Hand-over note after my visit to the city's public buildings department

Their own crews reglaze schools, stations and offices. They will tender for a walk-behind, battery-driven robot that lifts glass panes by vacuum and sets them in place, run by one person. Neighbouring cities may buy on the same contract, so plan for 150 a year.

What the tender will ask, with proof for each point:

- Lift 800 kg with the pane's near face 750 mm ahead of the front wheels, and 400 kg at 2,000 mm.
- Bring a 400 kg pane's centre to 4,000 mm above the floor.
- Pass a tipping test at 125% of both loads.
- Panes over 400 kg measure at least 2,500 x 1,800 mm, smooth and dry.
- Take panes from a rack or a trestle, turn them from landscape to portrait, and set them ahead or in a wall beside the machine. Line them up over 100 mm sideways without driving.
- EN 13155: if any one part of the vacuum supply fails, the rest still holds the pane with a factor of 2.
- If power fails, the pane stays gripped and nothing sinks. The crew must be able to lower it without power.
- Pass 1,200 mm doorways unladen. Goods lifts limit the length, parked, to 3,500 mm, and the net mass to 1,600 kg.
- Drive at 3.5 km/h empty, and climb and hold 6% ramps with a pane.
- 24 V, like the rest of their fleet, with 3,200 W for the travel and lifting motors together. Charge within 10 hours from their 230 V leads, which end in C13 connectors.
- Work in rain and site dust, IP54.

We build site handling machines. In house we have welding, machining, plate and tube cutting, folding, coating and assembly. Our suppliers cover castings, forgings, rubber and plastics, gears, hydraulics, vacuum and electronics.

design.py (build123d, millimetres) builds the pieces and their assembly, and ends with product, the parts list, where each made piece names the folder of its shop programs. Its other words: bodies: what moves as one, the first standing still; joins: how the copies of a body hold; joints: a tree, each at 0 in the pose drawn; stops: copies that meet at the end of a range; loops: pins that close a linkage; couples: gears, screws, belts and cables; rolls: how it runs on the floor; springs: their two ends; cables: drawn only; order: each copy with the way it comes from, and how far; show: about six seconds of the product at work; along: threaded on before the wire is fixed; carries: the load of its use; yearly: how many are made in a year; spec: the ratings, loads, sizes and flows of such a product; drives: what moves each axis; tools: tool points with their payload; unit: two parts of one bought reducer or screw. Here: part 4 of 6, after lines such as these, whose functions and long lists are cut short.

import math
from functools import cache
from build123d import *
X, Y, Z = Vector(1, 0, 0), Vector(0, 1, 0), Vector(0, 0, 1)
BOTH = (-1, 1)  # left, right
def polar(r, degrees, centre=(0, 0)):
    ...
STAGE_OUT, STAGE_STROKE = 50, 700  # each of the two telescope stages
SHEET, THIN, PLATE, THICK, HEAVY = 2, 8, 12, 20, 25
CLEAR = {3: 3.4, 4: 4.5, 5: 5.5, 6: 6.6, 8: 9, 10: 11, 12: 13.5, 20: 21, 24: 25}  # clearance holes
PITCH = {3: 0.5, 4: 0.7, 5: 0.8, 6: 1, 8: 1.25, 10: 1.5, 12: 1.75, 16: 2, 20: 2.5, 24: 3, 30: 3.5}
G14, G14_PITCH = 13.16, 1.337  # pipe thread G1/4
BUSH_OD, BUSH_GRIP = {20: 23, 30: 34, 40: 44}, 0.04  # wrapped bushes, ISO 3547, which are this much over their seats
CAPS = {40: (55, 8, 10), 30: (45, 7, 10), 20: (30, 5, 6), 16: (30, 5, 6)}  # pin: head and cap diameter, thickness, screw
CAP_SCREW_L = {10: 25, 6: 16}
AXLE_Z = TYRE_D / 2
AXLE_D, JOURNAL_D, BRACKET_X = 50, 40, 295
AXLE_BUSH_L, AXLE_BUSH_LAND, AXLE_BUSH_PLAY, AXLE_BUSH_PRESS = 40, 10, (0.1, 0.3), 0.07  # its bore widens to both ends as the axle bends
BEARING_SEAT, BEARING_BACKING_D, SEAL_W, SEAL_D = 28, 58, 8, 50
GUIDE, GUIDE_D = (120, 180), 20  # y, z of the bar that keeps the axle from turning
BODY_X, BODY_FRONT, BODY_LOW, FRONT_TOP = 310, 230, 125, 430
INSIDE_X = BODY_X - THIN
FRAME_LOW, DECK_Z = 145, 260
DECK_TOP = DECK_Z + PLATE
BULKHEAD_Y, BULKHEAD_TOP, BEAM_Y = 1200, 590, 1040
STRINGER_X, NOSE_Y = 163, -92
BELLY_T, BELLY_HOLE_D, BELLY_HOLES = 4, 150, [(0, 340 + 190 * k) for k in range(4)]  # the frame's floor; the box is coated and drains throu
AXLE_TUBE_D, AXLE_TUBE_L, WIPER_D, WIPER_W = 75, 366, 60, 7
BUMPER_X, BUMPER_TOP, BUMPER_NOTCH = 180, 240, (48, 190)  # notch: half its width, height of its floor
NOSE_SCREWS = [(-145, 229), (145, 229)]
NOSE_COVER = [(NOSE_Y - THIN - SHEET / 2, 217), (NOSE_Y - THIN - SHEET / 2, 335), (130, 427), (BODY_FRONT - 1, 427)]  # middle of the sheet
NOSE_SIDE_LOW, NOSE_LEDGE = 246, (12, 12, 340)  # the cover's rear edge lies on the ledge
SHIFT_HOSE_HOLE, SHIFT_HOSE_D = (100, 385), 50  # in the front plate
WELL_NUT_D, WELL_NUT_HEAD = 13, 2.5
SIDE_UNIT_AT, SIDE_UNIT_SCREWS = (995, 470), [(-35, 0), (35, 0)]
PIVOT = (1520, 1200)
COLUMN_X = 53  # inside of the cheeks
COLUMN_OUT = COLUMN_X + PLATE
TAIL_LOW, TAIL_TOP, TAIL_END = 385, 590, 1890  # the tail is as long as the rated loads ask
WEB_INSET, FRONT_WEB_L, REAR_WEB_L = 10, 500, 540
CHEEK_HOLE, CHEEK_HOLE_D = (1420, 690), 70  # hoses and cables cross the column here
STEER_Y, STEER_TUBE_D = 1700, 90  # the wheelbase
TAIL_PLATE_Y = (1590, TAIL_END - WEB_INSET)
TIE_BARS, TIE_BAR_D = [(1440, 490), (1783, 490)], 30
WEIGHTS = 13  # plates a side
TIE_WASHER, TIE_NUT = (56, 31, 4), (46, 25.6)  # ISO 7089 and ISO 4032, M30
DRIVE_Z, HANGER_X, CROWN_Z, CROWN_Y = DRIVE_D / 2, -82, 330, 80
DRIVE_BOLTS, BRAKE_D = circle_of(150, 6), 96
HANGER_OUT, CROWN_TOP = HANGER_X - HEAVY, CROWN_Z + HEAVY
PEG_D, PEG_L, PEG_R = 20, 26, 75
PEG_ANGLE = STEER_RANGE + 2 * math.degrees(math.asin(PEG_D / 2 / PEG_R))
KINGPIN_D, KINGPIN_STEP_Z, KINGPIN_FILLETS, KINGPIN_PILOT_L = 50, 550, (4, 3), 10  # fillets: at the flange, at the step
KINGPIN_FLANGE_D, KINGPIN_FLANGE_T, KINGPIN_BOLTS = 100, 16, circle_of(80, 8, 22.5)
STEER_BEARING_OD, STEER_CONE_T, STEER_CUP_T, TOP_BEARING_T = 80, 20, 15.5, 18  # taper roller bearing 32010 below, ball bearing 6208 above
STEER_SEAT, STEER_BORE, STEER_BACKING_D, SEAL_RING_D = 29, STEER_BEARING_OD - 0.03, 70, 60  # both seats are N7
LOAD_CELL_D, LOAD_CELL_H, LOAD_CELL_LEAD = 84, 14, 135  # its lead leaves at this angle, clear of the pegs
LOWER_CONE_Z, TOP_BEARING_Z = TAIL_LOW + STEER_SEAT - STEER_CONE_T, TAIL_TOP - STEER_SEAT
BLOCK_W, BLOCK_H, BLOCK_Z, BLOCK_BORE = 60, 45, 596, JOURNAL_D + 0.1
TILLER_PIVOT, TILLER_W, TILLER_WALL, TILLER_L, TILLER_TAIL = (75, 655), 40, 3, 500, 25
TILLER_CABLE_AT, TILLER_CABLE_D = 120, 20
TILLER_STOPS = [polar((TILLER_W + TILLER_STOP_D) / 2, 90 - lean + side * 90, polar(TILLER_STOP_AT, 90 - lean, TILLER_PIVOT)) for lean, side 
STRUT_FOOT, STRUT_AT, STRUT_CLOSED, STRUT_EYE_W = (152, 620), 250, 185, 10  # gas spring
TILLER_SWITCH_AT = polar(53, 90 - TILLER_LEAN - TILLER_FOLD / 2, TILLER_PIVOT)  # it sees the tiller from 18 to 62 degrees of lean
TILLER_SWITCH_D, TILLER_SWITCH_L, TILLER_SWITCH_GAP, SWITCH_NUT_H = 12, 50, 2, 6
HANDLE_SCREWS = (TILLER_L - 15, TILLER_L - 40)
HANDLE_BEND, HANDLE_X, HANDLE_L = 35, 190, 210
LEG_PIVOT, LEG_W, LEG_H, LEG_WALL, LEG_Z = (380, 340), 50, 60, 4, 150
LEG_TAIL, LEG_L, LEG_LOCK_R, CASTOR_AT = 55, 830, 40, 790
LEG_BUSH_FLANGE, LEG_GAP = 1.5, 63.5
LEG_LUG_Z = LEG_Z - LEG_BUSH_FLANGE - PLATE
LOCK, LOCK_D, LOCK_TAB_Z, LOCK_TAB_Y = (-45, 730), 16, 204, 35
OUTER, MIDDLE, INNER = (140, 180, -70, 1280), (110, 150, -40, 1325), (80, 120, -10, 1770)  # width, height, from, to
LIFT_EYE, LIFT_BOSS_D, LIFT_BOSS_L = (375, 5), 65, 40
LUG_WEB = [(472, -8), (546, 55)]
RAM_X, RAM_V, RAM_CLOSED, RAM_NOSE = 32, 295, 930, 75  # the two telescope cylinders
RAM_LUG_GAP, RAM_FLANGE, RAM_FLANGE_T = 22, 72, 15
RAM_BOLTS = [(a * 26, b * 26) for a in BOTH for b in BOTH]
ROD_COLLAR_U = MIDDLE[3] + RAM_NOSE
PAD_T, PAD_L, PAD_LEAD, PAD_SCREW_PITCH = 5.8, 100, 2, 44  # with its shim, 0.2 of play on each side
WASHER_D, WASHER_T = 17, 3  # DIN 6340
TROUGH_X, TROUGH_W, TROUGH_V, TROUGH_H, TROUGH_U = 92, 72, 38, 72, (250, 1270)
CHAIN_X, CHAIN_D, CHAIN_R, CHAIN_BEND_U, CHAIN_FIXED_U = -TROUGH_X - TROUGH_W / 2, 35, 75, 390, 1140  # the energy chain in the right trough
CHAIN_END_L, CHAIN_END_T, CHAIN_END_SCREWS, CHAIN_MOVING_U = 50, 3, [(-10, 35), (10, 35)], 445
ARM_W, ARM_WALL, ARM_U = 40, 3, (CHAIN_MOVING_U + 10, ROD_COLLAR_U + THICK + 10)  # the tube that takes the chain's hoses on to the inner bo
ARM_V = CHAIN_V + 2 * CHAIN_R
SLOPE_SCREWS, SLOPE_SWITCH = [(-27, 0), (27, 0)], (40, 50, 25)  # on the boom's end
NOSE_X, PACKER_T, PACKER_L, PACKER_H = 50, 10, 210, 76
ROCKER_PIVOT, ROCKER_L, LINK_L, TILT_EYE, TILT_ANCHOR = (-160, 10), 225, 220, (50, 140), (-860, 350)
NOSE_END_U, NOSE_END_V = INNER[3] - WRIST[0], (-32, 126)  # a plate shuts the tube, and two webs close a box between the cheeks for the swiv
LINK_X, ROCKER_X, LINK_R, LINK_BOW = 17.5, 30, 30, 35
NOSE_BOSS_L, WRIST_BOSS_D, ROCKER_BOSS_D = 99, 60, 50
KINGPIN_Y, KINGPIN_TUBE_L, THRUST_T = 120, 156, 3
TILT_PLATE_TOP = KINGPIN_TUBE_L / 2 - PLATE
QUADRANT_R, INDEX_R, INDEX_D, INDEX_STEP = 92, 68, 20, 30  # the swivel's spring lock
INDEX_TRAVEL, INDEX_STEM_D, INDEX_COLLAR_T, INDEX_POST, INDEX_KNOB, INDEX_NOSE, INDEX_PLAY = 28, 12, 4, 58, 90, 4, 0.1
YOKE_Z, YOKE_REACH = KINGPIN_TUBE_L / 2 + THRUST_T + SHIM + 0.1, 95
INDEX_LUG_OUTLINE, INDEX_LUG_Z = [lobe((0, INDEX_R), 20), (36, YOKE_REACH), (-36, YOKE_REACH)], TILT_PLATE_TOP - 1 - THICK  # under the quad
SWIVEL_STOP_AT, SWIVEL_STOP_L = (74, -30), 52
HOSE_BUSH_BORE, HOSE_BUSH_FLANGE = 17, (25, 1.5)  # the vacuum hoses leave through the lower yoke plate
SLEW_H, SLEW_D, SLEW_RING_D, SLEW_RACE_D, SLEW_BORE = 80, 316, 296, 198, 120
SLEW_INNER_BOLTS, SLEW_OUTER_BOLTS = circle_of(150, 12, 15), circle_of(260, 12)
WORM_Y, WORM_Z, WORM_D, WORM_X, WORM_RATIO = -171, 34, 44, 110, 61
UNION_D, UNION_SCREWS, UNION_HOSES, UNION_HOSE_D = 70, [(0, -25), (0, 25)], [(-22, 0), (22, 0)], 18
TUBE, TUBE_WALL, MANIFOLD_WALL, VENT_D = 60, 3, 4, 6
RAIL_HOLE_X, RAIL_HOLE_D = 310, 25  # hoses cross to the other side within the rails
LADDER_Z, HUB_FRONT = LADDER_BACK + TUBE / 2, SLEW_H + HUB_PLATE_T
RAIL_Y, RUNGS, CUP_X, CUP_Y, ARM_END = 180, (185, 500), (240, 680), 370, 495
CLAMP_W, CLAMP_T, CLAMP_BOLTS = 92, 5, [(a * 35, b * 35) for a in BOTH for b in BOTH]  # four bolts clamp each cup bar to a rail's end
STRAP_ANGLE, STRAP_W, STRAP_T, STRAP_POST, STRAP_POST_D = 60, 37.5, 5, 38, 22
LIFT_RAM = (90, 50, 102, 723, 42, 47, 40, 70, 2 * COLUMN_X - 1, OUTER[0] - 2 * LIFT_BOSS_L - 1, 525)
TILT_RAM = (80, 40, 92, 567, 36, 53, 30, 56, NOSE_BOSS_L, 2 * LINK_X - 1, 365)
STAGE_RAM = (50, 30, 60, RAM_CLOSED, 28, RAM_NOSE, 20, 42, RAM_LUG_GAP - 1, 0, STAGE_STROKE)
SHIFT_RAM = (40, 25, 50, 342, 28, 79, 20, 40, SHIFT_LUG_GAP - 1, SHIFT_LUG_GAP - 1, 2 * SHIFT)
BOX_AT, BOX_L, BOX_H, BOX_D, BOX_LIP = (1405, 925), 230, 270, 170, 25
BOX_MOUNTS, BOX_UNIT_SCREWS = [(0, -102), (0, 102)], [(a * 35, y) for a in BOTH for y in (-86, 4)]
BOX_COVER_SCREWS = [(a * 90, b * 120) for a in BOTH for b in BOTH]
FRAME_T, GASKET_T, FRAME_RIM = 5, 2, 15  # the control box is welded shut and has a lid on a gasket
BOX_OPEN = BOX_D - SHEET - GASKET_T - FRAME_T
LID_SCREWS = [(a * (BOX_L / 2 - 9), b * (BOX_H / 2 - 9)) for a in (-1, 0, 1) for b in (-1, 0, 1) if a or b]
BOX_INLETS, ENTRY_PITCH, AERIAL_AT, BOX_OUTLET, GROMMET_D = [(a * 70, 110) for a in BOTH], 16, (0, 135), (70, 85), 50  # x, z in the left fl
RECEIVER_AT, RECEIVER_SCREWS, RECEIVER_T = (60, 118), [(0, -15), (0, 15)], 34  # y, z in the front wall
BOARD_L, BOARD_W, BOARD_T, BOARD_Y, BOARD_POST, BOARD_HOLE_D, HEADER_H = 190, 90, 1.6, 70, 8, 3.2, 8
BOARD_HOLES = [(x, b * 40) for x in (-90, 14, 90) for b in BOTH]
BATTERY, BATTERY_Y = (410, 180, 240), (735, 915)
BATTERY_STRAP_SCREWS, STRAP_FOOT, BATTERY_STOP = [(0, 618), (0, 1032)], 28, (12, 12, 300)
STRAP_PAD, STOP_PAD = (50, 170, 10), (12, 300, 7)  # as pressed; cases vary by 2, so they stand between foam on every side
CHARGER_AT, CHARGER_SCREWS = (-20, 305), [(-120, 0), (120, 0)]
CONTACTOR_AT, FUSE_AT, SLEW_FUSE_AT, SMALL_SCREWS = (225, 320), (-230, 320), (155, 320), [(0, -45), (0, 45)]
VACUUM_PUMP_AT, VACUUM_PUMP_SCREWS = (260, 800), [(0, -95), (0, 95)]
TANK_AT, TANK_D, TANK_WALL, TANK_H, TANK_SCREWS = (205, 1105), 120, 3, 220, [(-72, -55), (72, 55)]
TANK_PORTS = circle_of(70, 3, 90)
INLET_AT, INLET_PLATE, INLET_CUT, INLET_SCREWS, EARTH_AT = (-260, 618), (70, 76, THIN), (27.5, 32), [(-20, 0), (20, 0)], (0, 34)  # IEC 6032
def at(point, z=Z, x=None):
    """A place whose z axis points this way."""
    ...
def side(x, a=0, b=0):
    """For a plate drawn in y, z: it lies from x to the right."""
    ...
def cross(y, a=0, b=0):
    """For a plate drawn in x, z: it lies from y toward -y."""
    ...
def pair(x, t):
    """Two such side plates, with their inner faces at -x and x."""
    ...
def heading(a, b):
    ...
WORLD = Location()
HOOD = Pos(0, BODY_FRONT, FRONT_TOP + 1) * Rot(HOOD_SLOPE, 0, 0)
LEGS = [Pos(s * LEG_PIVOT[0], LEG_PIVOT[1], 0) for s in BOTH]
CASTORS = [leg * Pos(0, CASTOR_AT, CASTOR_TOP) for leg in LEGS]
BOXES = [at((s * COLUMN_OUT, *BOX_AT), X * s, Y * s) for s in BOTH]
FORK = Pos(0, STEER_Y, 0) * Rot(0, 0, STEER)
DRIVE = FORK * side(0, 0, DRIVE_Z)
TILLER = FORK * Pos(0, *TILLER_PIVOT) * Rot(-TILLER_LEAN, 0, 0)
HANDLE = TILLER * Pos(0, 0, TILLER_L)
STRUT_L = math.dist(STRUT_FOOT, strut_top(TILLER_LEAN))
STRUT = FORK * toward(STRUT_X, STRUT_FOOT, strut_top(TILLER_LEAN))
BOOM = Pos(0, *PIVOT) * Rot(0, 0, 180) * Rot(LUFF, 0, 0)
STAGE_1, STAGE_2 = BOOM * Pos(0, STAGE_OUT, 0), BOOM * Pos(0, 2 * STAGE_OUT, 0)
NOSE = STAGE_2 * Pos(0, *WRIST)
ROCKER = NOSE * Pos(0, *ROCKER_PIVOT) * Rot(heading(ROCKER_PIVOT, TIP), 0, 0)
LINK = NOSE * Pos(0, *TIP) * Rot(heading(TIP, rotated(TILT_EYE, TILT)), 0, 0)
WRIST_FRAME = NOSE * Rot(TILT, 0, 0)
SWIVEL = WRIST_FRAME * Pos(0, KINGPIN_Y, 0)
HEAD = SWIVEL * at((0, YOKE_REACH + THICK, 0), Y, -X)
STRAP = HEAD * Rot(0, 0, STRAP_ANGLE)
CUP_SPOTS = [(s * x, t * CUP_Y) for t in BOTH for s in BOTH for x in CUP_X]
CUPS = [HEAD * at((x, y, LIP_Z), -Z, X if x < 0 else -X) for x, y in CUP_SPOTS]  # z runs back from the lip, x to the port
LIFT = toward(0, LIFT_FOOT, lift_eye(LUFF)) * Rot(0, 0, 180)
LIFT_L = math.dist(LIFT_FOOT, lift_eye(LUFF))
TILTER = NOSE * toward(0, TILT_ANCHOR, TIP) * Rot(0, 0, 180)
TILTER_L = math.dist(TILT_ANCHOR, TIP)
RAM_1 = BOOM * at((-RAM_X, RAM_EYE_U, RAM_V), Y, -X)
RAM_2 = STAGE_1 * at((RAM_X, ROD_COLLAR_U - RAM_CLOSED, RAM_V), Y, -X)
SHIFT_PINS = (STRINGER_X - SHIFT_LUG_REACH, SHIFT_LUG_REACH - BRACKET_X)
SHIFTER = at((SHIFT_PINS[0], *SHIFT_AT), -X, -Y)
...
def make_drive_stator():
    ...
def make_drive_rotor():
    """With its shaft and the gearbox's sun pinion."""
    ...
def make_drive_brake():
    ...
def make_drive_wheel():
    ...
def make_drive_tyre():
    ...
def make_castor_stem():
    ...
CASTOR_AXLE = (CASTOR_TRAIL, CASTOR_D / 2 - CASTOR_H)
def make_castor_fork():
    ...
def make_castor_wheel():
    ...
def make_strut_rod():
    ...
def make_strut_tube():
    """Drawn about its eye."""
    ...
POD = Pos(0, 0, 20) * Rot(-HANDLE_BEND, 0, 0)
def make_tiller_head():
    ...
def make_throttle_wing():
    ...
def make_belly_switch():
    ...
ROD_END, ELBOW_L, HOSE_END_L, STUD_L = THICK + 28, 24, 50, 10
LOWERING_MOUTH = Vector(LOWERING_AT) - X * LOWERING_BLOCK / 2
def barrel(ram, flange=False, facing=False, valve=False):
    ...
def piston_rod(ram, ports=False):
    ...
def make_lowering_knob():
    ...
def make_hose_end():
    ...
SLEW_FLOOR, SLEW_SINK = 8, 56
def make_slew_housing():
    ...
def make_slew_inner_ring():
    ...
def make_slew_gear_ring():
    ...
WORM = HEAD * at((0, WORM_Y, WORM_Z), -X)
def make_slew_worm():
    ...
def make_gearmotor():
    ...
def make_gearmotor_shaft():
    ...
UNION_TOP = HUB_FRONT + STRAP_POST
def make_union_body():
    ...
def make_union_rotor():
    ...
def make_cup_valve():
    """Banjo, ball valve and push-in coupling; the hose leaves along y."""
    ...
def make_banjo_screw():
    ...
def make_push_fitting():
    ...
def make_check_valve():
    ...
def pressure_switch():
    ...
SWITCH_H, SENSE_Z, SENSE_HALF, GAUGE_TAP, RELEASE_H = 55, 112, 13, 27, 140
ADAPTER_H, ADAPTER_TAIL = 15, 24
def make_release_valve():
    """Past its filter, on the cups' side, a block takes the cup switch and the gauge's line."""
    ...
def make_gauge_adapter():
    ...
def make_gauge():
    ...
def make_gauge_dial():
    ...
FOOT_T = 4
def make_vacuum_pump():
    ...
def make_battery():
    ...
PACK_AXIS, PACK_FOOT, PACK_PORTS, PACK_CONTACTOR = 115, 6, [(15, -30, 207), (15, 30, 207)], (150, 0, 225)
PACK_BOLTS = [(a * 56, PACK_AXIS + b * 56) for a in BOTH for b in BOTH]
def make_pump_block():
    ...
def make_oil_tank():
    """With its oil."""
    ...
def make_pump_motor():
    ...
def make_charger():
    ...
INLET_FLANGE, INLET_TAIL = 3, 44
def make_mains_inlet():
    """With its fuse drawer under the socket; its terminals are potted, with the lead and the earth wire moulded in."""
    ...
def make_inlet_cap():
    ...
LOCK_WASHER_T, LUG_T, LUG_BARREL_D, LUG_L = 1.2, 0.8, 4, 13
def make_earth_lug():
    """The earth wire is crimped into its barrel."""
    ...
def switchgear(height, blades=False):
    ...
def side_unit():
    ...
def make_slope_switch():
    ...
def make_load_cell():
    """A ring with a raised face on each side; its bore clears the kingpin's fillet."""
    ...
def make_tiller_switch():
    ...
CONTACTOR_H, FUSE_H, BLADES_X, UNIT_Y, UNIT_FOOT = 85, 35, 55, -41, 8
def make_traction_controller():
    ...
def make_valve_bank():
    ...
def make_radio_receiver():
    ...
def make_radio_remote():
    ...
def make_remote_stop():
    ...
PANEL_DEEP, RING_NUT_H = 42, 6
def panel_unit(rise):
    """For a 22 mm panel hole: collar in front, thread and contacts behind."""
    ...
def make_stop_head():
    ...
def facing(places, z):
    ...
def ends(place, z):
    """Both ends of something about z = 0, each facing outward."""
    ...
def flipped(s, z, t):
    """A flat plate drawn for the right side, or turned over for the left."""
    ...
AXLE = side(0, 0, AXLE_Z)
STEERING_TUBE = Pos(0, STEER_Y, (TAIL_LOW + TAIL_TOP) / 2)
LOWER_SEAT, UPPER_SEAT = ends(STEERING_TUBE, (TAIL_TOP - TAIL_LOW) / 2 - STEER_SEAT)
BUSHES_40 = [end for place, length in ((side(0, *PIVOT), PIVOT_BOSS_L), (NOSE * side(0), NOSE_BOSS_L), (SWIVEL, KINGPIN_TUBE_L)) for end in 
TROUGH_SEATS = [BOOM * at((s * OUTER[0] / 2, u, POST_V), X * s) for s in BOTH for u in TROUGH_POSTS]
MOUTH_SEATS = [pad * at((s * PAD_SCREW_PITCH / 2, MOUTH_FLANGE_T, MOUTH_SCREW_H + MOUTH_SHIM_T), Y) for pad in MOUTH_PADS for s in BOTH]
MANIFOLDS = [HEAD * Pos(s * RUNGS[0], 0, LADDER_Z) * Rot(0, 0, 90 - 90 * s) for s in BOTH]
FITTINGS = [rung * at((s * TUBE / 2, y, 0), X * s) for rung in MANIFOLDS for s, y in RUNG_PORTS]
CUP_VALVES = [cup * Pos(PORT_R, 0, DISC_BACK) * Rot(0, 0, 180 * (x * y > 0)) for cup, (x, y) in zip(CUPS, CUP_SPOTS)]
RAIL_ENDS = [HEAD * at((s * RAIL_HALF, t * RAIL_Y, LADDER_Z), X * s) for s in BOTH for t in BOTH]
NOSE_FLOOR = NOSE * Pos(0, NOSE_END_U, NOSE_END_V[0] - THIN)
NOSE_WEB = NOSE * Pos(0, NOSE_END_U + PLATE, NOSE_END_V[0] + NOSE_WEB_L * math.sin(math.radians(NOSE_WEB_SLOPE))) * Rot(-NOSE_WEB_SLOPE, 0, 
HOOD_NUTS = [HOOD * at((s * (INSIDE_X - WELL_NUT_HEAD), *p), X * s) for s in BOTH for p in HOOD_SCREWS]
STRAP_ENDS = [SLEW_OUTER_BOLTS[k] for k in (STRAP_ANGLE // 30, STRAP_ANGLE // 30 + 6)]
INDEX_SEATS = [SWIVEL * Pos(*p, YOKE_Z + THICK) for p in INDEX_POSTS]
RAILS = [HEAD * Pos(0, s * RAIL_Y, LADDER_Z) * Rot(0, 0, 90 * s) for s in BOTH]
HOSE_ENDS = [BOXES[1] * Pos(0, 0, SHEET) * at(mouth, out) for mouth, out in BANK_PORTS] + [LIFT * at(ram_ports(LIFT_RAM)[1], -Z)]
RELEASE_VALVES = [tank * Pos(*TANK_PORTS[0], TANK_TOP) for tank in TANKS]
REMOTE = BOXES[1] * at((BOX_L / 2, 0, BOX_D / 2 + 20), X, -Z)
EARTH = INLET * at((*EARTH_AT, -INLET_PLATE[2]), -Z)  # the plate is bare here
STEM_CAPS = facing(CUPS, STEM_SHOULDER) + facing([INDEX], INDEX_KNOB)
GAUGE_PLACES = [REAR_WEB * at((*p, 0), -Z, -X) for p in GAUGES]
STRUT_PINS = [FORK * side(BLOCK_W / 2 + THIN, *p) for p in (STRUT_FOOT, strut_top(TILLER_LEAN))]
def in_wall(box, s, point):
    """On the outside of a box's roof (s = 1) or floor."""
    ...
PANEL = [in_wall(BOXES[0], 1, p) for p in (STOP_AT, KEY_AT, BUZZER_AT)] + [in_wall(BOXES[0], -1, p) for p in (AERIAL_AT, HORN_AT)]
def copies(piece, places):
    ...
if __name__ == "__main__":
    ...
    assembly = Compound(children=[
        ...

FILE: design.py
        SHIFTER * barrel(SHIFT_RAM),  # Shift barrel-1
        SHIFTER * Pos(0, 0, SHIFT_PINS[0] - SHIFT_PINS[1] - SHIFT_RAM[3]) * piston_rod(SHIFT_RAM),  # Shift rod-1
        # chassis, column and tail
        *copies(make_stringer(), pair(STRINGER_X, PLATE)),  # Stringer
        AXLE * make_axle_tube(),  # Axle tube-1
        *copies(make_axle_bush(), ends(AXLE, AXLE_TUBE_L / 2 - WIPER_W - AXLE_BUSH_L / 2)),  # Axle bush
        at((0, -AXLE_TUBE_D / 2, AXLE_Z), -Y) * make_grease_nipple(),  # Grease nipple-1
        *copies(ring(WIPER_D, AXLE_D, WIPER_W), ends(AXLE, AXLE_TUBE_L / 2 - WIPER_W)),  # Wiper
        *copies(ring(BUSH_OD[GUIDE_D] + BUSH_GRIP, GUIDE_D + 0.08, PLATE), ends(side(0, *GUIDE), STRINGER_X)),  # Guide bush
        cross(NOSE_Y) * make_bumper(),  # Bumper-1
        cross(BODY_FRONT + THIN) * make_front_plate(),  # Front plate-1
        at((-NOSE_LEDGE[2] / 2, BODY_FRONT - NOSE_LEDGE[0] / 2, NOSE_COVER[3][1] - (SHEET + NOSE_LEDGE[1]) / 2), X) * make_nose_ledge(),  # Nose ledge-1
        cross(BODY_FRONT + THIN, *SHIFT_HOSE_HOLE) * Pos(0, 0, THIN) * grommet(SHIFT_HOSE_D, THIN, 1),  # Front grommet-1
        cross(BEAM_Y + PLATE) * make_cross_beam(),  # Cross beam-1
        Pos(0, 0, DECK_Z) * make_deck(),  # Deck-1
        Pos(0, 0, FRAME_LOW - BELLY_T) * make_belly_plate(),  # Belly plate-1
        *copies(make_side_plate(), pair(INSIDE_X, THIN)),  # Side plate
        *copies(make_bulkhead(), [at((0, BULKHEAD_Y, 0), Y, -X), cross(BULKHEAD_Y + THIN)]),  # Bulkhead
        *copies(make_battery_stop(), [at((s * ((BATTERY[0] + BATTERY_STOP[0]) / 2 + STOP_PAD[2]), (sum(BATTERY_Y) - BATTERY_STOP[2]) / 2, DECK_TOP + BATTERY_STOP[1] / 2), Y) for s in BOTH]),  # Battery stop
        *copies(make_column_cheek(), pair(COLUMN_X, PLATE)),  # Column cheek
        *copies(grommet(CHEEK_HOLE_D, PLATE, 1), ends(side(0, *CHEEK_HOLE), COLUMN_OUT)),  # Cheek grommet
        FRONT_WEB * make_front_web(),  # Front web-1
        REAR_WEB * make_rear_web(),  # Rear web-1
        side(0, *PIVOT) * make_pivot_boss(),  # Pivot boss-1
        *copies(make_tail_plate(), [Pos(0, 0, TAIL_LOW + WEB_INSET), Pos(0, 0, TAIL_TOP - WEB_INSET - THIN)]),  # Tail plate
        cross(TAIL_PLATE_Y[1]) * make_tail_end(),  # Tail end-1
        STEERING_TUBE * make_steering_tube(),  # Steering tube-1
        *copies(make_steering_peg(), [Pos(0, STEER_Y - PEG_R, TAIL_LOW + WEB_INSET - PEG_L)] + [FORK * Pos(*polar(PEG_R, s * PEG_ANGLE - 90), CROWN_TOP) for s in BOTH]),  # Steering peg
        *copies(make_counterweight(), [pair(COLUMN_OUT + k * THICK, THICK)[i] for i in (0, 1) for k in range(WEIGHTS)]),  # Counterweight
        *copies(make_tie_bar(), [side(0, *p) for p in TIE_BARS]),  # Tie bar
        *copies(ring(*TIE_WASHER), TIE_ENDS),  # Tie washer
        *copies(plain_nut(TIE_BAR_D, *TIE_NUT), facing(TIE_ENDS, TIE_WASHER[2])),  # Tie nut
        # covers
        HOOD * make_hood(),  # Hood-1
        *copies(make_well_nut(), HOOD_NUTS),  # Well nut
        *copies(button_screw(6, 20), facing(HOOD_NUTS, WELL_NUT_HEAD + THIN)),  # Hood screw
        WORLD * make_nose_cover(),  # Nose cover-1
        *copies(make_nose_side(), pair(BUMPER_X - SHEET, SHEET)),  # Nose side
        *copies(button_screw(6, 10), [cross(NOSE_Y - THIN - SHEET, *p) for p in NOSE_SCREWS]),  # Nose screw
        # fork, drive wheel and tiller
        FORK * Pos(0, 0, CROWN_Z) * make_fork_crown(),  # Fork crown-1
        FORK * side(HANGER_OUT) * make_fork_hanger(),  # Fork hanger-1
        FORK * make_steering_kingpin(),  # Steering kingpin-1
        *copies(cap_screw(10, 40), [FORK * at((*p, CROWN_Z), -Z) for p in KINGPIN_BOLTS]),  # Kingpin screw
        LOAD_CELL * make_load_cell(),  # Load cell-1
        LOAD_CELL * Pos(0, 0, LOAD_CELL_H) * make_seal_ring(),  # Seal ring-1
        LOWER_SEAT * taper_cup(STEER_BEARING_OD, STEER_CUP_T),  # Steering cup-1
        LOWER_SEAT * taper_cone(KINGPIN_D, STEER_BEARING_OD, STEER_CONE_T, STEER_CUP_T),  # Steering cone-1
        LOWER_SEAT * Pos(0, 0, STEER_SEAT - SEAL_W - 0.5) * ring(STEER_BEARING_OD, SEAL_RING_D, SEAL_W),  # Lower seal-1
        UPPER_SEAT * make_top_race(),  # Top race-1
        UPPER_SEAT * make_top_ring(),  # Top ring-1
        UPPER_SEAT * Pos(0, 0, STEER_SEAT - SEAL_W) * ring(STEER_BEARING_OD, SEAL_D, SEAL_W),  # Upper seal-1
        DRIVE * make_drive_housing(),  # Drive housing-1
        DRIVE * Pos(0, 0, -66) * make_drive_stator(),  # Drive stator-1
        DRIVE * make_drive_rotor(),  # Drive rotor-1

        DRIVE * make_drive_brake(),  # Drive brake-1
        DRIVE * make_drive_wheel(),  # Drive wheel-1
        DRIVE * make_drive_tyre(),  # Drive tyre-1
        *copies(cap_screw(10, 40), [DRIVE * at((*p, HANGER_OUT), -Z) for p in DRIVE_BOLTS]),  # Drive screw
        FORK * Pos(0, 0, TOP_BEARING_Z + TOP_BEARING_T) * make_steering_spacer(),  # Steering spacer-1
        FORK * make_key(),  # Key-1
        FORK * Pos(0, 0, BLOCK_Z) * make_tiller_block(),  # Tiller block-1
        *copies(make_tiller_ear(), [FORK * p for p in pair(BLOCK_W / 2, THIN)]),  # Tiller ear
        *copies(make_tiller_stop(), [FORK * side(-BLOCK_W / 2, *p) for p in TILLER_STOPS]),  # Tiller stop
        TILLER_SWITCH * make_tiller_switch(),  # Tiller switch-1
        *copies(plain_nut(TILLER_SWITCH_D, 18, SWITCH_NUT_H), ends(FORK * side((BLOCK_W + THIN) / 2, *TILLER_SWITCH_AT), THIN / 2)),  # Switch nut
        TILLER * make_tiller_tube(),  # Tiller tube-1
        TILLER * at((-TILLER_W / 2, 0, TILLER_CABLE_AT), -X) * grommet(TILLER_CABLE_D, TILLER_WALL, 1),  # Tiller grommet-1
        TILLER * side(0) * make_tiller_boss(),  # Tiller boss-1
        TILLER * side(TILLER_W / 2, 0, STRUT_AT) * make_strut_post(),  # Strut post-1
        STRUT * make_strut_rod(),  # Gas spring rod-1
        STRUT * Pos(0, 0, STRUT_L) * make_strut_tube(),  # Gas spring tube-1
        *copies(make_shoulder_screw(), STRUT_PINS),  # Shoulder screw
        HANDLE * make_tiller_head(),  # Tiller head-1
        *copies(make_throttle_wing(), [HANDLE * POD * at((s * 52, 0, HANDLE_L - 45), X * s, Z * s) for s in BOTH]),  # Throttle wing
        HANDLE * POD * Pos(0, 0, HANDLE_L - 20) * make_belly_switch(),  # Belly switch-1
        *copies(button_screw(6, 16), [TILLER * at((0, TILLER_W / 2, z), Y) for z in HANDLE_SCREWS]),  # Handle screw
        # support legs
        *copies(make_leg_lug(), [leg * flipped(s, z, PLATE) for s, leg in zip(BOTH, LEGS) for z in (LEG_LUG_Z, LEG_LUG_Z + PLATE + LEG_GAP)]),  # Leg lug
        *copies(make_leg_stop(), [leg * flipped(s, LEG_LUG_Z + PLATE, LEG_GAP) for s, leg in zip(BOTH, LEGS)]),  # Leg stop
        *copies(make_lock_tab(), [lock * flipped(s, LOCK_TAB_Z, PLATE) for s, lock in zip(BOTH, LOCKS)]),  # Lock tab
        *copies(make_lock_boss(), facing(LOCKS, LOCK_BOSS_Z)),  # Lock boss
        *copies(make_lock_pin(), LOCKS),  # Lock pin
        *copies(make_leg_rib(), [at((0, LEG_PIVOT[1] - THIN / 2, 0), Y, -X), cross(LEG_PIVOT[1] + THIN / 2)]),  # Leg rib
        *copies(make_leg(), LEGS),  # Leg
        *copies(make_leg_boss(), facing(LEGS, LEG_Z)),  # Leg boss
        *copies(make_leg_tab(), [lock * flipped(s, LOCK_TAB_Z - 1 - THIN, THIN) for s, lock in zip(BOTH, LOCKS)]),  # Leg tab
        *copies(flanged_ring(20.04, BUSH_OD[20] + BUSH_GRIP, 15, 30, LEG_BUSH_FLANGE), [end for leg in LEGS for end in ends(leg * Pos(0, 0, LEG_Z + LEG_H / 2), LEG_H / 2)]),  # Leg bush
        *copies(make_leg_plug(), [leg * at((0, LEG_L, LEG_Z + LEG_H / 2), Y) for leg in LEGS]),  # Leg plug
        *copies(make_spindle_nut(), [leg * Pos(0, CASTOR_AT, LEG_Z + LEG_H) for leg in LEGS]),  # Spindle nut
        *copies(make_castor_spindle(), [leg * Pos(0, CASTOR_AT, 0) for leg in LEGS]),  # Castor spindle
        *copies(make_castor_stem(), CASTORS),  # Castor stem
        *copies(make_castor_fork(), CASTORS),  # Castor fork
        *copies(make_castor_wheel(), [castor * side(0, *CASTOR_AXLE) for castor in CASTORS]),  # Castor wheel
        # under the hood
        *copies(make_battery(), [Pos(0, y, DECK_TOP) * Rot(0, 0, 180 * k) for k, y in enumerate(BATTERY_Y)]),  # Battery
        Pos(0, 0, DECK_TOP) * make_battery_strap(),  # Battery strap-1
        *copies(make_strap_pad(), [Pos(0, y, DECK_TOP + BATTERY[2]) for y in BATTERY_Y] + [at((0, y + s * BATTERY[1] / 2, DECK_TOP + BATTERY[2] / 2), Y * s) for s, y in zip(BOTH, BATTERY_Y)]),  # Strap pad
        *copies(make_stop_pad(), [at((s * BATTERY[0] / 2, sum(BATTERY_Y) / 2, DECK_TOP + STOP_PAD[0] / 2), X * s, Z) for s in BOTH]),  # Stop pad
        *copies(cap_screw(8, 12), [Pos(*p, DECK_TOP + SHEET) for p in BATTERY_STRAP_SCREWS]),  # Strap screw
        PACK * make_pump_block(),  # Pump block-1
        PACK * make_oil_tank(),  # Oil tank-1
        PACK * make_pump_motor(),  # Pump motor-1
        *copies(cap_screw(8, 110), [PACK * at((65, *p), X) for p in PACK_BOLTS]),  # Pack bolt
        *copies(cap_screw(10, 16), [Pos(*p, DECK_TOP + PACK_FOOT) for p in DECK_M10]),  # Pack screw
        Pos(*CHARGER_AT, DECK_TOP) * make_charger(),  # Charger-1
        INLET * Pos(0, 0, -INLET_PLATE[2]) * make_inlet_plate(),  # Inlet plate-1
        INLET * make_mains_inlet(),  # Mains inlet-1
        INLET * make_inlet_cap(),  # Inlet cap-1
        *copies(flat_screw(3, 8), [INLET * Pos(*p, INLET_FLANGE) for p in INLET_SCREWS]),  # Inlet screw
        EARTH * ring(10, 5.3, LOCK_WASHER_T),  # Lock washer-1
        EARTH * Pos(0, 0, LOCK_WASHER_T) * make_earth_lug(),  # Earth lug-1
        EARTH * Pos(0, 0, LOCK_WASHER_T + LUG_T) * button_screw(5, 10),  # Earth screw-1
        Pos(*CONTACTOR_AT, DECK_TOP) * switchgear(CONTACTOR_H),  # Main contactor-1
        Pos(*FUSE_AT, DECK_TOP) * switchgear(FUSE_H, blades=True),  # Main fuse-1
        Pos(*SLEW_FUSE_AT, DECK_TOP) * switchgear(FUSE_H),  # Slew fuse-1
        SIDE_UNITS[0] * side_unit(),  # Terminal box-1
        SIDE_UNITS[1] * side_unit(),  # Slew controller-1
        *copies(button_screw(6, 16), [unit * at((*p, -THIN), -Z) for unit in SIDE_UNITS for p in SIDE_UNIT_SCREWS]),  # Side screw
        *copies(make_vacuum_pump(), [Pos(*p, DECK_TOP) for p in mirrored(VACUUM_PUMP_AT)]),  # Vacuum pump
        *copies(cap_screw(6, 16), [Pos(*p, DECK_TOP + FOOT_T) for p in DECK_M6]),  # Deck screw
        *copies(make_tank_foot(), TANKS),  # Tank foot
        *copies(make_tank_shell(), facing(TANKS, THIN)),  # Tank shell
        *copies(make_tank_lid(), facing(TANKS, THIN + TANK_H)),  # Tank lid
        *copies(make_tank_screw(), [tank * Pos(*p, THIN) for tank in TANKS for p in TANK_SCREWS]),  # Tank screw
        *copies(make_release_valve(), RELEASE_VALVES),  # Release valve
        *copies(pressure_switch(), [valve * at((0, -SENSE_HALF, SENSE_Z), -Y) for valve in RELEASE_VALVES]),  # Cup switch
        *copies(make_check_valve(), [tank * Pos(*TANK_PORTS[k], TANK_TOP) for tank, k in zip(TANKS, (1, 2))]),  # Check valve
        *copies(pressure_switch(), [tank * Pos(*TANK_PORTS[k], TANK_TOP) for tank, k in zip(TANKS, (2, 1))]),  # Vacuum switch
        *copies(make_gauge_adapter(), GAUGE_PLACES),  # Gauge adapter
        *copies(make_gauge(), facing(GAUGE_PLACES, ADAPTER_H)),  # Vacuum gauge
        *copies(make_gauge_dial(), facing(GAUGE_PLACES, ADAPTER_H)),  # Gauge dial
        # the two boxes
        BOXES[0] * make_control_box(),  # Control box-1
        BOXES[0] * side(BOX_L / 2 - SHEET) * make_box_front(),  # Box front-1
        BOXES[0] * side(-BOX_L / 2) * make_box_rear(),  # Box rear-1
        BOXES[0] * Pos(0, 0, BOX_OPEN) * make_box_frame(),  # Box frame-1
        BOXES[0] * Pos(0, 0, BOX_OPEN + FRAME_T) * box_rim(GASKET_T, CLEAR[5]),  # Box gasket-1
        BOXES[0] * Pos(0, 0, BOX_D - SHEET) * make_box_lid(),  # Box lid-1
        *copies(make_cable_entry(), [in_wall(BOXES[0], -1, p) for p in BOX_INLETS]),  # Cable entry
        BOXES[1] * make_valve_box(),  # Valve box-1
        *copies(button_screw(8, 12), [box * Pos(*p, SHEET) for box in BOXES for p in BOX_MOUNTS]),  # Box screw
        *copies(flanged_ring(5, CLINCH_HOLE, 0.9, 8.7, 2), [BOXES[1] * at((*p, BOX_D - 2 * SHEET), -Z) for p in BOX_COVER_SCREWS]),  # Clinch nut
        BOXES[1] * Rot(0, 0, 90) * make_box_cover(),  # Box cover-1
        *copies(button_screw(5, 10), [box * Pos(*p, BOX_D) for box, screws in zip(BOXES, (LID_SCREWS, BOX_COVER_SCREWS)) for p in screws]),  # Cover screw
        in_wall(BOXES[1], 1, BOX_OUTLET) * grommet(GROMMET_D, SHEET, 3),  # Grommet-1
        BOXES[0] * Pos(0, 0, SHEET) * make_traction_controller(),  # Traction controller-1
        BOXES[1] * Pos(0, 0, SHEET) * make_valve_bank(),  # Valve bank-1
        *copies(make_hose_end(), HOSE_ENDS),  # Hose end
        *copies(cap_screw(6, 20), [box * Pos(*p, SHEET + UNIT_FOOT) for box in BOXES for p in BOX_UNIT_SCREWS]),  # Unit screw
        *copies(ring(STANDOFF_HOLE, 3, BOARD_POST), [BOARD * Pos(*p, -BOARD_POST) for p in BOARD_HOLES]),  # Standoff
        BOARD * make_relay_board(),  # Relay board-1
        *copies(cap_screw(3, 6), [BOARD * Pos(*p, BOARD_T) for p in BOARD_HOLES]),  # Board screw
        RECEIVER * make_radio_receiver(),  # Radio receiver-1
        *copies(button_screw(5, 12), [RECEIVER * at((*p, -SHEET), -Z) for p in RECEIVER_SCREWS]),  # Receiver screw
        PANEL[0] * panel_unit(11),  # Stop button-1
        PANEL[0] * make_stop_head(),  # Stop head-1
        PANEL[1] * panel_unit(9),  # Key switch-1
        PANEL[2] * panel_unit(12),  # Alarm-1
        PANEL[3] * panel_unit(18),  # Aerial-1
        PANEL[4] * panel_unit(14),  # Horn-1
        *copies(ring(29, 22, RING_NUT_H), facing(PANEL, -SHEET - RING_NUT_H)),  # Ring nut
        REMOTE * make_radio_remote(),  # Radio remote-1
        REMOTE * at((0, 85, 17), Y) * make_remote_stop(),  # Remote stop-1
        # outer boom
        LIFT * barrel(LIFT_RAM, valve=True),  # Lift barrel-1
        LOAD_SWITCH * pressure_switch(),  # Load switch-1
        LIFT * at(LOWERING_MOUTH, -X) * make_lowering_knob(),  # Lowering knob-1
        LIFT * Pos(0, 0, LIFT_L - LIFT_RAM[3]) * piston_rod(LIFT_RAM),  # Lift rod-1
        BOOM * make_outer_boom(),  # Outer boom-1
        BOOM * cross(OUTER[2]) * make_boom_end(),  # Boom end-1
        SLOPE * make_slope_switch(),  # Slope switch-1
        *copies(button_screw(5, 10), [SLOPE * Pos(*p, FOOT_T) for p in SLOPE_SCREWS]),  # Slope screw
        *copies(make_boom_ear(), [BOOM * p for p in pair(OUTER[0] / 2, PLATE)]),  # Boom ear
        *copies(make_lift_lug(), [BOOM * p for p in pair(OUTER[0] / 2, PLATE)]),  # Lift lug
        *copies(make_lift_boss(), ends(BOOM * side(0, *LIFT_EYE), OUTER[0] / 2 - LIFT_BOSS_L)),  # Lift boss
        BOOM * Pos(0, *LUG_WEB[0]) * Rot(heading(*LUG_WEB), 0, 0) * make_lug_web(),  # Lug web-1
        *copies(make_ram_lug(), [BOOM * Pos(-RAM_X, 0, 0) * p for p in pair(RAM_LUG_GAP / 2, THIN)]),  # Ram lug
        BOOM * cross(MOUTHS[0][1]) * make_outer_collar(),  # Outer collar-1
        *copies(make_trough_post(), TROUGH_SEATS),  # Trough post
        *copies(make_trough(), [BOOM * at((s * (TROUGH_X + TROUGH_W / 2), sum(TROUGH_U) / 2, TROUGH_V), Z, Y) for s in BOTH]),  # Trough
        *copies(button_screw(8, 16), facing(TROUGH_SEATS, TROUGH_X - OUTER[0] / 2 + SHEET)),  # Trough screw
        # telescope
        STAGE_1 * make_middle_boom(),  # Middle boom-1
        STAGE_1 * cross(MOUTHS[1][1]) * make_middle_collar(),  # Middle collar-1
        STAGE_2 * make_inner_boom(),  # Inner boom-1
        STAGE_2 * cross(ROD_COLLAR_U + THICK) * make_rod_collar(),  # Rod collar-1
        STAGE_2 * Pos(CHAIN_X, 0, ARM_V) * make_chain_arm(),  # Chain arm-1
        *copies(make_arm_bush(), [STAGE_2 * at((CHAIN_X, u, ARM_V), Y * s) for s, u in zip(BOTH, ARM_U)]),  # Arm bush
        *copies(make_chain_end(), CHAIN_ENDS),  # Chain end
        *copies(button_screw(5, 12), [CHAIN_ENDS[0] * Pos(*p, CHAIN_END_T) for p in CHAIN_END_SCREWS]),  # Chain screw
        *copies(nut(5), [CHAIN_ENDS[0] * at((*p, -SHEET), -Z) for p in CHAIN_END_SCREWS]),  # Chain nut
        *copies(button_screw(5, 8), [CHAIN_ENDS[1] * at((*p, 0), -Z) for p in CHAIN_END_SCREWS]),  # Arm screw
        *copies(make_mouth_shim(), MOUTH_SHIMS),  # Mouth shim
        *copies(make_mouth_pad(), MOUTH_PADS),  # Mouth pad
        *copies(ring(WASHER_D, 6.4, WASHER_T), MOUTH_SEATS),  # Mouth washer
        *copies(cap_screw(6, 25), facing(MOUTH_SEATS, WASHER_T)),  # Mouth screw
        *copies(make_tail_shim(), TAIL_SHIMS),  # Tail shim
        *copies(make_tail_pad(), TAIL_PADS),  # Tail pad
        *copies(flat_screw(6, 12), [pad * Pos(0, s * PAD_SCREW_PITCH / 2, PAD_T - PAD_SINK) for pad in TAIL_PADS for s in BOTH]),  # Pad screw
        RAM_1 * barrel(STAGE_RAM),  # First stage barrel-1
        RAM_1 * Pos(0, 0, STAGE_OUT) * piston_rod(STAGE_RAM, ports=True),  # First stage rod-1
        RAM_2 * barrel(STAGE_RAM, flange=True, facing=True),  # Second stage barrel-1
        RAM_2 * Pos(0, 0, STAGE_OUT) * piston_rod(STAGE_RAM),  # Second stage rod-1
        *copies(cap_screw(10, 35), [RAM_2 * Pos(*p, RAM_CLOSED - RAM_NOSE + THICK) for p in RAM_BOLTS]),  # Flange screw
        *copies(nut(20), facing([RAM_1, RAM_2], RAM_CLOSED + STAGE_OUT + THICK)),  # Rod nut
        # nose and tilt linkage
        *copies(make_nose_packer(), [STAGE_2 * p for p in pair(INNER[0] / 2, PACKER_T)]),  # Nose packer
        *copies(make_nose_cheek(), [NOSE * p for p in pair(NOSE_X, PLATE)]),  # Nose cheek
        NOSE * cross(NOSE_END_U + PLATE) * make_nose_end(),  # Nose end-1
        NOSE_FLOOR * make_nose_floor(),  # Nose floor-1
        NOSE_WEB * make_nose_web(),  # Nose web-1
        TILTER * barrel(TILT_RAM, facing=True),  # Tilt barrel-1
        TILTER * Pos(0, 0, TILTER_L - TILT_RAM[3]) * piston_rod(TILT_RAM),  # Tilt rod-1
        *copies(make_rocker(), [ROCKER * p for p in pair(ROCKER_X, PLATE)]),  # Rocker
        ROCKER * side(0) * make_rocker_boss(),  # Rocker boss-1
        *copies(bush(30, 30), ends(ROCKER * side(0), NOSE_BOSS_L / 2 - 30)),  # Rocker bush
        *copies(make_tilt_link(), [LINK * p for p in pair(LINK_X, PLATE)]),  # Tilt link
        *copies(bush(30, PLATE), [LINK * p * Pos(u, 0, 0) for p in pair(LINK_X, PLATE) for u in (0, LINK_L)]),  # Link bush
        LINK * side(0, LINK_L) * make_link_spacer(),  # Link spacer-1
        *copies(make_tilt_plate(), [WRIST_FRAME * p for p in pair(ROCKER_X, PLATE)]),  # Tilt plate
        WRIST_FRAME * side(0) * make_wrist_boss(),  # Wrist boss-1
        SWIVEL * make_kingpin_tube(),  # Kingpin tube-1
        SWIVEL * Pos(0, 0, TILT_PLATE_TOP) * make_quadrant(),  # Quadrant-1
        *copies(make_swivel_stop(), ends(WRIST_FRAME * side(0, *SWIVEL_STOP_AT), ROCKER_X + PLATE)),  # Swivel stop
        *copies(bush(40, 40), BUSHES_40),  # Pivot bush
        # swivel and slewing drive
        *copies(ring(62, 40.2, THRUST_T), ends(SWIVEL, KINGPIN_TUBE_L / 2)),  # Thrust washer
        *copies(make_yoke_plate(), facing([SWIVEL], -YOKE_Z - THICK) + facing([SWIVEL], YOKE_Z)),  # Yoke plate
        HEAD * Pos(0, 0, -THICK) * make_slew_base(),  # Slew base-1
        SWIVEL * Pos(0, INDEX_R, -YOKE_Z) * flanged_ring(HOSE_BUSH_BORE, INDEX_D + PLUG_GRIP, THICK, *HOSE_BUSH_FLANGE),  # Hose bush-1
        SWIVEL * Pos(0, 0, INDEX_LUG_Z) * make_index_lug(),  # Index lug-1
        INDEX * make_index_pin(),  # Index pin-1
        INDEX * Pos(0, 0, INDEX_COLLAR_T) * make_index_spring(),  # Index spring-1
        *copies(make_index_post(), INDEX_SEATS),  # Index post
        SWIVEL * Pos(0, 0, YOKE_Z + THICK + INDEX_POST) * make_index_bridge(),  # Index bridge-1
        *copies(cap_screw(12, 80), facing(INDEX_SEATS, INDEX_POST + STRAP_T)),  # Bridge screw
        HEAD * make_slew_housing(),  # Slew housing-1
        HEAD * make_slew_inner_ring(),  # Slew inner ring-1
        HEAD * make_slew_gear_ring(),  # Slew gear ring-1
        WORM * make_slew_worm(),  # Slew worm-1
        WORM * Pos(0, 0, WORM_X) * make_gearmotor(),  # Gearmotor-1
        WORM * Pos(0, 0, WORM_X) * make_gearmotor_shaft(),  # Gearmotor shaft-1
        *copies(cap_screw(12, 75), [HEAD * Pos(*p, SLEW_SINK) for p in SLEW_INNER_BOLTS]),  # Slew screw
        HEAD * make_union_body(),  # Union body-1
        STRAP * make_union_rotor(),  # Union rotor-1
        *copies(cap_screw(6, 35), [HEAD * at((*p, -THICK), -Z) for p in UNION_SCREWS]),  # Union screw
        # ladder and cups
        HEAD * Pos(0, 0, SLEW_H) * make_hub_plate(),  # Hub plate-1
        *copies(cap_screw(12, 35), [HEAD * Pos(*p, HUB_FRONT) for p in SLEW_OUTER_BOLTS if p not in STRAP_ENDS]),  # Hub screw
        *copies(make_strap_post(), [HEAD * Pos(*p, HUB_FRONT) for p in STRAP_ENDS]),  # Strap post
        STRAP * Pos(0, 0, UNION_TOP) * make_union_strap(),  # Union strap-1
        *copies(cap_screw(12, 80), [HEAD * Pos(*p, UNION_TOP + STRAP_T) for p in STRAP_ENDS]),  # Post screw
        *copies(make_rail(), RAILS),  # Rail
        *copies(grommet(RAIL_HOLE_D, TUBE_WALL, 1), [rail * at((-TUBE / 2, s * RAIL_HOLE_X, 0), -X) for rail in RAILS for s in BOTH]),  # Rail grommet
        *copies(make_manifold_rung(), MANIFOLDS),  # Manifold rung
        *copies(make_rung(), [HEAD * Pos(s * RUNGS[1], 0, LADDER_Z) for s in BOTH]),  # Rung
        *copies(make_cup_stub(), [HEAD * Pos(s * CUP_X[0], 0, LADDER_Z) * Rot(0, 0, 90 - 90 * t) for t in BOTH for s in BOTH]),  # Cup stub
        *copies(make_rail_flange(), RAIL_ENDS),  # Rail flange
        *copies(make_cup_bar(), [HEAD * Pos(s * CUP_X[1], 0, LADDER_Z) for s in BOTH]),  # Cup bar
        *copies(make_clamp_plate(), facing(RAIL_ENDS, THIN + TUBE)),  # Clamp plate
        *copies(cap_screw(8, 75), [end * Pos(*p, THIN + TUBE + CLAMP_T) for end in RAIL_ENDS for p in CLAMP_BOLTS]),  # Clamp screw
        *copies(make_tube_plug(), [HEAD * at((x, math.copysign(ARM_END, y), LADDER_Z), Y * y) for x, y in CUP_SPOTS]),  # Tube plug
        *copies(make_push_fitting(), FITTINGS),  # Push fitting
        *copies(make_cup_bush(), CUPS),  # Cup bush
        *copies(make_cup_spring(), facing(CUPS, DISC_BACK)),  # Cup spring
        *copies(make_cup_stem(), CUPS),  # Cup stem

        *copies(make_cup_disc(), CUPS),  # Cup disc
        *copies(make_cup_pad(), CUPS),  # Cup pad
        *copies(make_cup_valve(), CUP_VALVES),  # Cup valve
        *copies(make_banjo_screw(), CUP_VALVES),  # Banjo screw
        # pivot pins, and the caps that hold them and the stems
        *copies(make_boom_pin(), PINS["Boom pin"][2]),  # Boom pin
        *copies(make_foot_pin(), PINS["Foot pin"][2]),  # Foot pin
        *copies(make_wrist_pin(), PINS["Wrist pin"][2]),  # Wrist pin
        *copies(make_swivel_pin(), PINS["Swivel pin"][2]),  # Swivel pin
        *copies(make_nose_pin(), PINS["Nose pin"][2]),  # Nose pin
        *copies(make_link_pin(), PINS["Link pin"][2]),  # Link pin
        *copies(make_ram_pin(), PINS["Ram pin"][2]),  # Ram pin
        *copies(make_shift_pin(), PINS["Shift pin"][2]),  # Shift pin
        *copies(make_leg_pin(), PINS["Leg pin"][2]),  # Leg pin
        *copies(make_tiller_pin(), PINS["Tiller pin"][2]),  # Tiller pin
        *copies(make_pin_keeper(), keepers("Boom pin", "Foot pin", "Swivel pin", "Link pin")),  # Pin keeper
        *copies(make_nose_keeper(), keepers("Wrist pin", "Nose pin")),  # Nose keeper
        *copies(make_large_cap(), LARGE_CAPS),  # Large cap
        *copies(make_medium_cap(), MEDIUM_CAPS),  # Medium cap
        *copies(make_small_cap(), SMALL_CAPS + STEM_CAPS),  # Small cap
        *copies(flat_screw(10, CAP_SCREW_L[10]), facing(LARGE_CAPS, CAPS[40][1])),  # Large cap screw
        *copies(flat_screw(10, CAP_SCREW_L[10]), facing(MEDIUM_CAPS, CAPS[30][1])),  # Medium cap screw
        *copies(flat_screw(6, CAP_SCREW_L[6]), facing(SMALL_CAPS + STEM_CAPS, CAPS[20][1])),  # Small cap screw
    ])


# ================================================================ The product

YELLOW, BLACK, ZINC = "#f7ab00 paint", "#17171a paint", "zinc steel"
S355, S235, DC01, CRMO = "structural steel S355", "mild steel S235", "steel DC01", "alloy steel 42CrMo4"


def made(material, finish, *names):
    return {name: {"folder": name.lower().replace(" ", "_"), "material": material, "finish": finish} for name in names}


def unit(sold_as, **parts):
    """The parts of one bought unit: material, finish, grams and perhaps threads."""
    return {name.replace("_", " "): dict(zip(("material", "finish", "grams", "threads"), part), bought=sold_as) for name, part in parts.items()}


def thread(d, start, end, male=False, pitch=None):
    return {"male": male, "d": d, "pitch": pitch or PITCH[d], "from": list(start), "to": list(end)}


def tapped(d, points, z0, z1):
    return [thread(d, (*p, z0), (*p, z1)) for p in points]


def pipe_stud(length):
    return [thread(G14, (0, 0, 0), (0, 0, -length), True, G14_PITCH)]


def pipe_port(mouth, out, depth=STUD_L + 2):
    return thread(G14, mouth, Vector(mouth) - out * depth, pitch=G14_PITCH)


PANEL_THREAD = [thread(22, (0, 0, -0.5), (0, 0, -13), True, 1.5)]
ROD_THREAD = [thread(20, (0, 0, RAM_CLOSED + 5), (0, 0, RAM_CLOSED + ROD_END), True)]
# Cap, shoulder, pad, clamp and kingpin screws and the tie nuts go on with thread locker, pipe threads with sealant; neither is drawn
STANDARD = {"Guide screw": "ISO4762 M10x40", "Wheel bolt": "ISO4762 M12x40", "Wheel nut": "ISO7040 M12", "Hood screw": "ISO7380 M6x20", "Nose screw": "ISO7380 M6x10", "Drive screw": "ISO4762 M10x40",
            "Handle screw": "ISO7380 M6x16", "Strap screw": "ISO4762 M8x12", "Pack screw": "ISO4762 M10x16", "Pack bolt": "ISO4762 M8x110", "Deck screw": "ISO4762 M6x16", "Tank screw": "ISO4017 M8x16", "Box screw": "ISO7380 M8x12",
            "Clinch nut": "CLINCH M5", "Cover screw": "ISO7380 M5x10", "Unit screw": "ISO4762 M6x20", "Standoff": "STANDOFF M3x8", "Board screw": "ISO4762 M3x6", "Receiver screw": "ISO7380 M5x12",
            "Trough screw": "ISO7380 M8x16", "Mouth screw": "ISO4762 M6x25", "Pad screw": "ISO10642 M6x12", "Flange screw": "ISO4762 M10x35", "Rod nut": "ISO7040 M20", "Slew screw": "ISO4762 M12x75",
            "Union screw": "ISO4762 M6x35", "Hub screw": "ISO4762 M12x35", "Post screw": "ISO4762 M12x80", "Clamp screw": "ISO4762 M8x75", "Large cap screw": "ISO10642 M10x25",
            "Medium cap screw": "ISO10642 M10x25", "Small cap screw": "ISO10642 M6x16", "Bridge screw": "ISO4762 M12x80", "Inlet screw": "ISO10642 M3x8",
            "Earth screw": "ISO7380 M5x10", "Side screw": "ISO7380 M6x16", "Slope screw": "ISO7380 M5x10", "Chain screw": "ISO7380 M5x12", "Chain nut": "ISO7040 M5", "Arm screw": "ISO7380 M5x8",
            "Kingpin screw": "ISO4762 M10x40", "Switch nut": "ISO4035 M12x1"}
BRIGHT = ("Hub screw", "Clamp screw", "Post screw", "Nose screw", "Side screw", "Receiver screw", "Large cap screw", "Medium cap screw", "Small cap screw")
BUSH_STUFF = ("mild steel strip with sintered bronze and PTFE lining", "tin-plated steel")
PIECES = {
    **made(S355, YELLOW, "Axle bracket", "Shift lug", "Stringer", "Axle tube", "Bumper", "Front plate", "Cross beam", "Deck", "Belly plate", "Side plate", "Bulkhead", "Column cheek", "Front web", "Rear web", "Pivot boss", "Tail plate",
           "Tail end", "Steering tube", "Battery stop", "Leg lug", "Leg stop", "Lock tab", "Lock boss", "Leg", "Leg tab", "Spindle nut", "Outer boom", "Boom end", "Boom ear", "Lift lug", "Lift boss", "Lug web", "Ram lug", "Outer collar",
           "Trough post", "Rocker", "Rocker boss", "Tilt link", "Tilt plate", "Wrist boss", "Kingpin tube", "Quadrant", "Yoke plate", "Slew base", "Hub plate", "Union strap", "Strap post", "Rail", "Rung", "Manifold rung",
           "Cup stub", "Rail flange", "Clamp plate", "Cup bar", "Nose ledge", "Inlet plate", "Leg rib", "Leg boss", "Index bridge", "Bracket boss", "Pin keeper", "Index lug", "Index post", "Swivel stop"),
    **made(S355, BLACK, "Steering peg", "Fork crown", "Fork hanger", "Tiller block", "Tiller ear", "Tiller stop", "Tiller tube", "Tiller boss", "Strut post", "Middle boom", "Middle collar", "Inner boom",
           "Rod collar", "Nose packer", "Nose cheek", "Nose end", "Nose floor", "Nose web", "Nose keeper", "Chain arm"),
    **made(S235, BLACK, "Counterweight", "Tank foot", "Tank shell", "Tank lid", "Box frame"),
    **made(DC01, BLACK, "Nose cover", "Nose side", "Control box", "Box front", "Box rear", "Box lid", "Valve box", "Box cover", "Battery strap"),
    **made(DC01, "#45464a paint", "Trough"),
    **made(CRMO, ZINC, *PINS, "Cup stem", "Index pin", "Steering kingpin"),  # all 42CrMo4 is bought quenched and tempered
    **made(CRMO, "chrome", "Axle"),
    **made("hardened shaft steel", "chrome", "Guide bar"),
    **made("steel C45", ZINC, "Hub", "Axle spacer", "Cone spacer", "Steering spacer", "Seal ring", "Link spacer", "Lock pin", "Castor spindle", "Tie bar"),
    **made(S235, ZINC, "Large cap", "Medium cap", "Small cap"),
    **made("ASA", "#141416 plastic", "Hood"),
    **made("PA6", "#bdb6a6 plastic", "Mouth pad", "Tail pad"),
    **made("aluminium 6061-T6", "aluminium", "Cup disc"),
    **made("silicone", "#eceaf0 plastic", "Cup pad"),
    **made("brass C360", "brass", "Cup bush"),
    **made("phosphor bronze", "bronze", "Axle bush"),
    **made("stainless steel 304", "stainless steel", "Cup spring", "Index spring", "Mouth shim", "Tail shim"),
    **made("FR4", "green", "Relay board"),
    **{name: {"bought": size, **({"finish": ZINC} if name in BRIGHT else {})} for name, size in STANDARD.items()},
    **unit("taper roller bearing 32008, 40 x 68 x 19", Bearing_cup=("bearing steel 100Cr6", "ground steel", 89), Bearing_cone=("bearing steel 100Cr6", "ground steel", 181)),
    **unit("shaft seal 50 x 68 x 8", Shaft_seal=("rubber NBR", "black rubber", 25)),
    **unit("taper roller bearing 32010, 50 x 80 x 20", Steering_cup=("bearing steel 100Cr6", "ground steel", 120), Steering_cone=("bearing steel 100Cr6", "ground steel", 250)),
    **unit("ball bearing 6208-2RS, 40 x 80 x 18", Top_race=("bearing steel 100Cr6", "ground steel", 150), Top_ring=("bearing steel 100Cr6", "ground steel", 220)),
    **unit("shaft seal 60 x 80 x 8", Lower_seal=("rubber NBR", "black rubber", 32)),
    **unit("shaft seal 50 x 80 x 8", Upper_seal=("rubber NBR", "black rubber", 42)),
    **unit("washer 31 x 56 x 4, ISO 7089", Tie_washer=("steel", ZINC, 54)),
    **unit("hexagon nut M30, ISO 4032", Tie_nut=("steel", ZINC, 229, tapped(TIE_BAR_D, [(0, 0)], 0, TIE_NUT[1]))),
    **unit("self-adhesive EPDM foam strip 50 x 15, pressed to 10", Strap_pad=("EPDM foam", "black rubber", 17)),
    **unit("self-adhesive EPDM foam strip 12 x 10, pressed to 7", Stop_pad=("EPDM foam", "black rubber", 5)),
    **unit("flanged nylon bush 17 x 20 x 21.5, flange 25", Hose_bush=("PA6", "black plastic", 2.5)),
    **unit("rod wiper 50 x 60 x 7", Wiper=("TPU", "black rubber", 7)),
    **unit("rubber-sheathed hub cap for a 68 mm bore", Hub_cap=("rubber NBR", "black rubber", 60)),
    **unit("solid wheel 4.00-8, 400 x 95, offset steel rim, 5 holes on 130, 950 kg", Rim=("steel", "#3a3b3e paint", 3100), Tyre=("rubber NR", "#232324 rubber", 9200)),
    **unit("grease nipple DIN 71412 A M6", Grease_nipple=("steel", ZINC, 3, [thread(NIPPLE_THREAD, (0, 0, 0), (0, 0, -5.5), True)])),
    **unit("hardened clamping washer 6.4 x 17 x 3, DIN 6340", Mouth_washer=("steel", ZINC, 4.6)),
    **unit("wrapped composite bush 40 x 44 x 40", Pivot_bush=(*BUSH_STUFF, 79)),
    **unit("wrapped composite bush 30 x 34 x 30", Rocker_bush=(*BUSH_STUFF, 45)),
    **unit("wrapped composite bush 30 x 34 x 12", Link_bush=(*BUSH_STUFF, 18)),
    **unit("wrapped composite bush 20 x 23 x 12", Guide_bush=(*BUSH_STUFF, 9)),
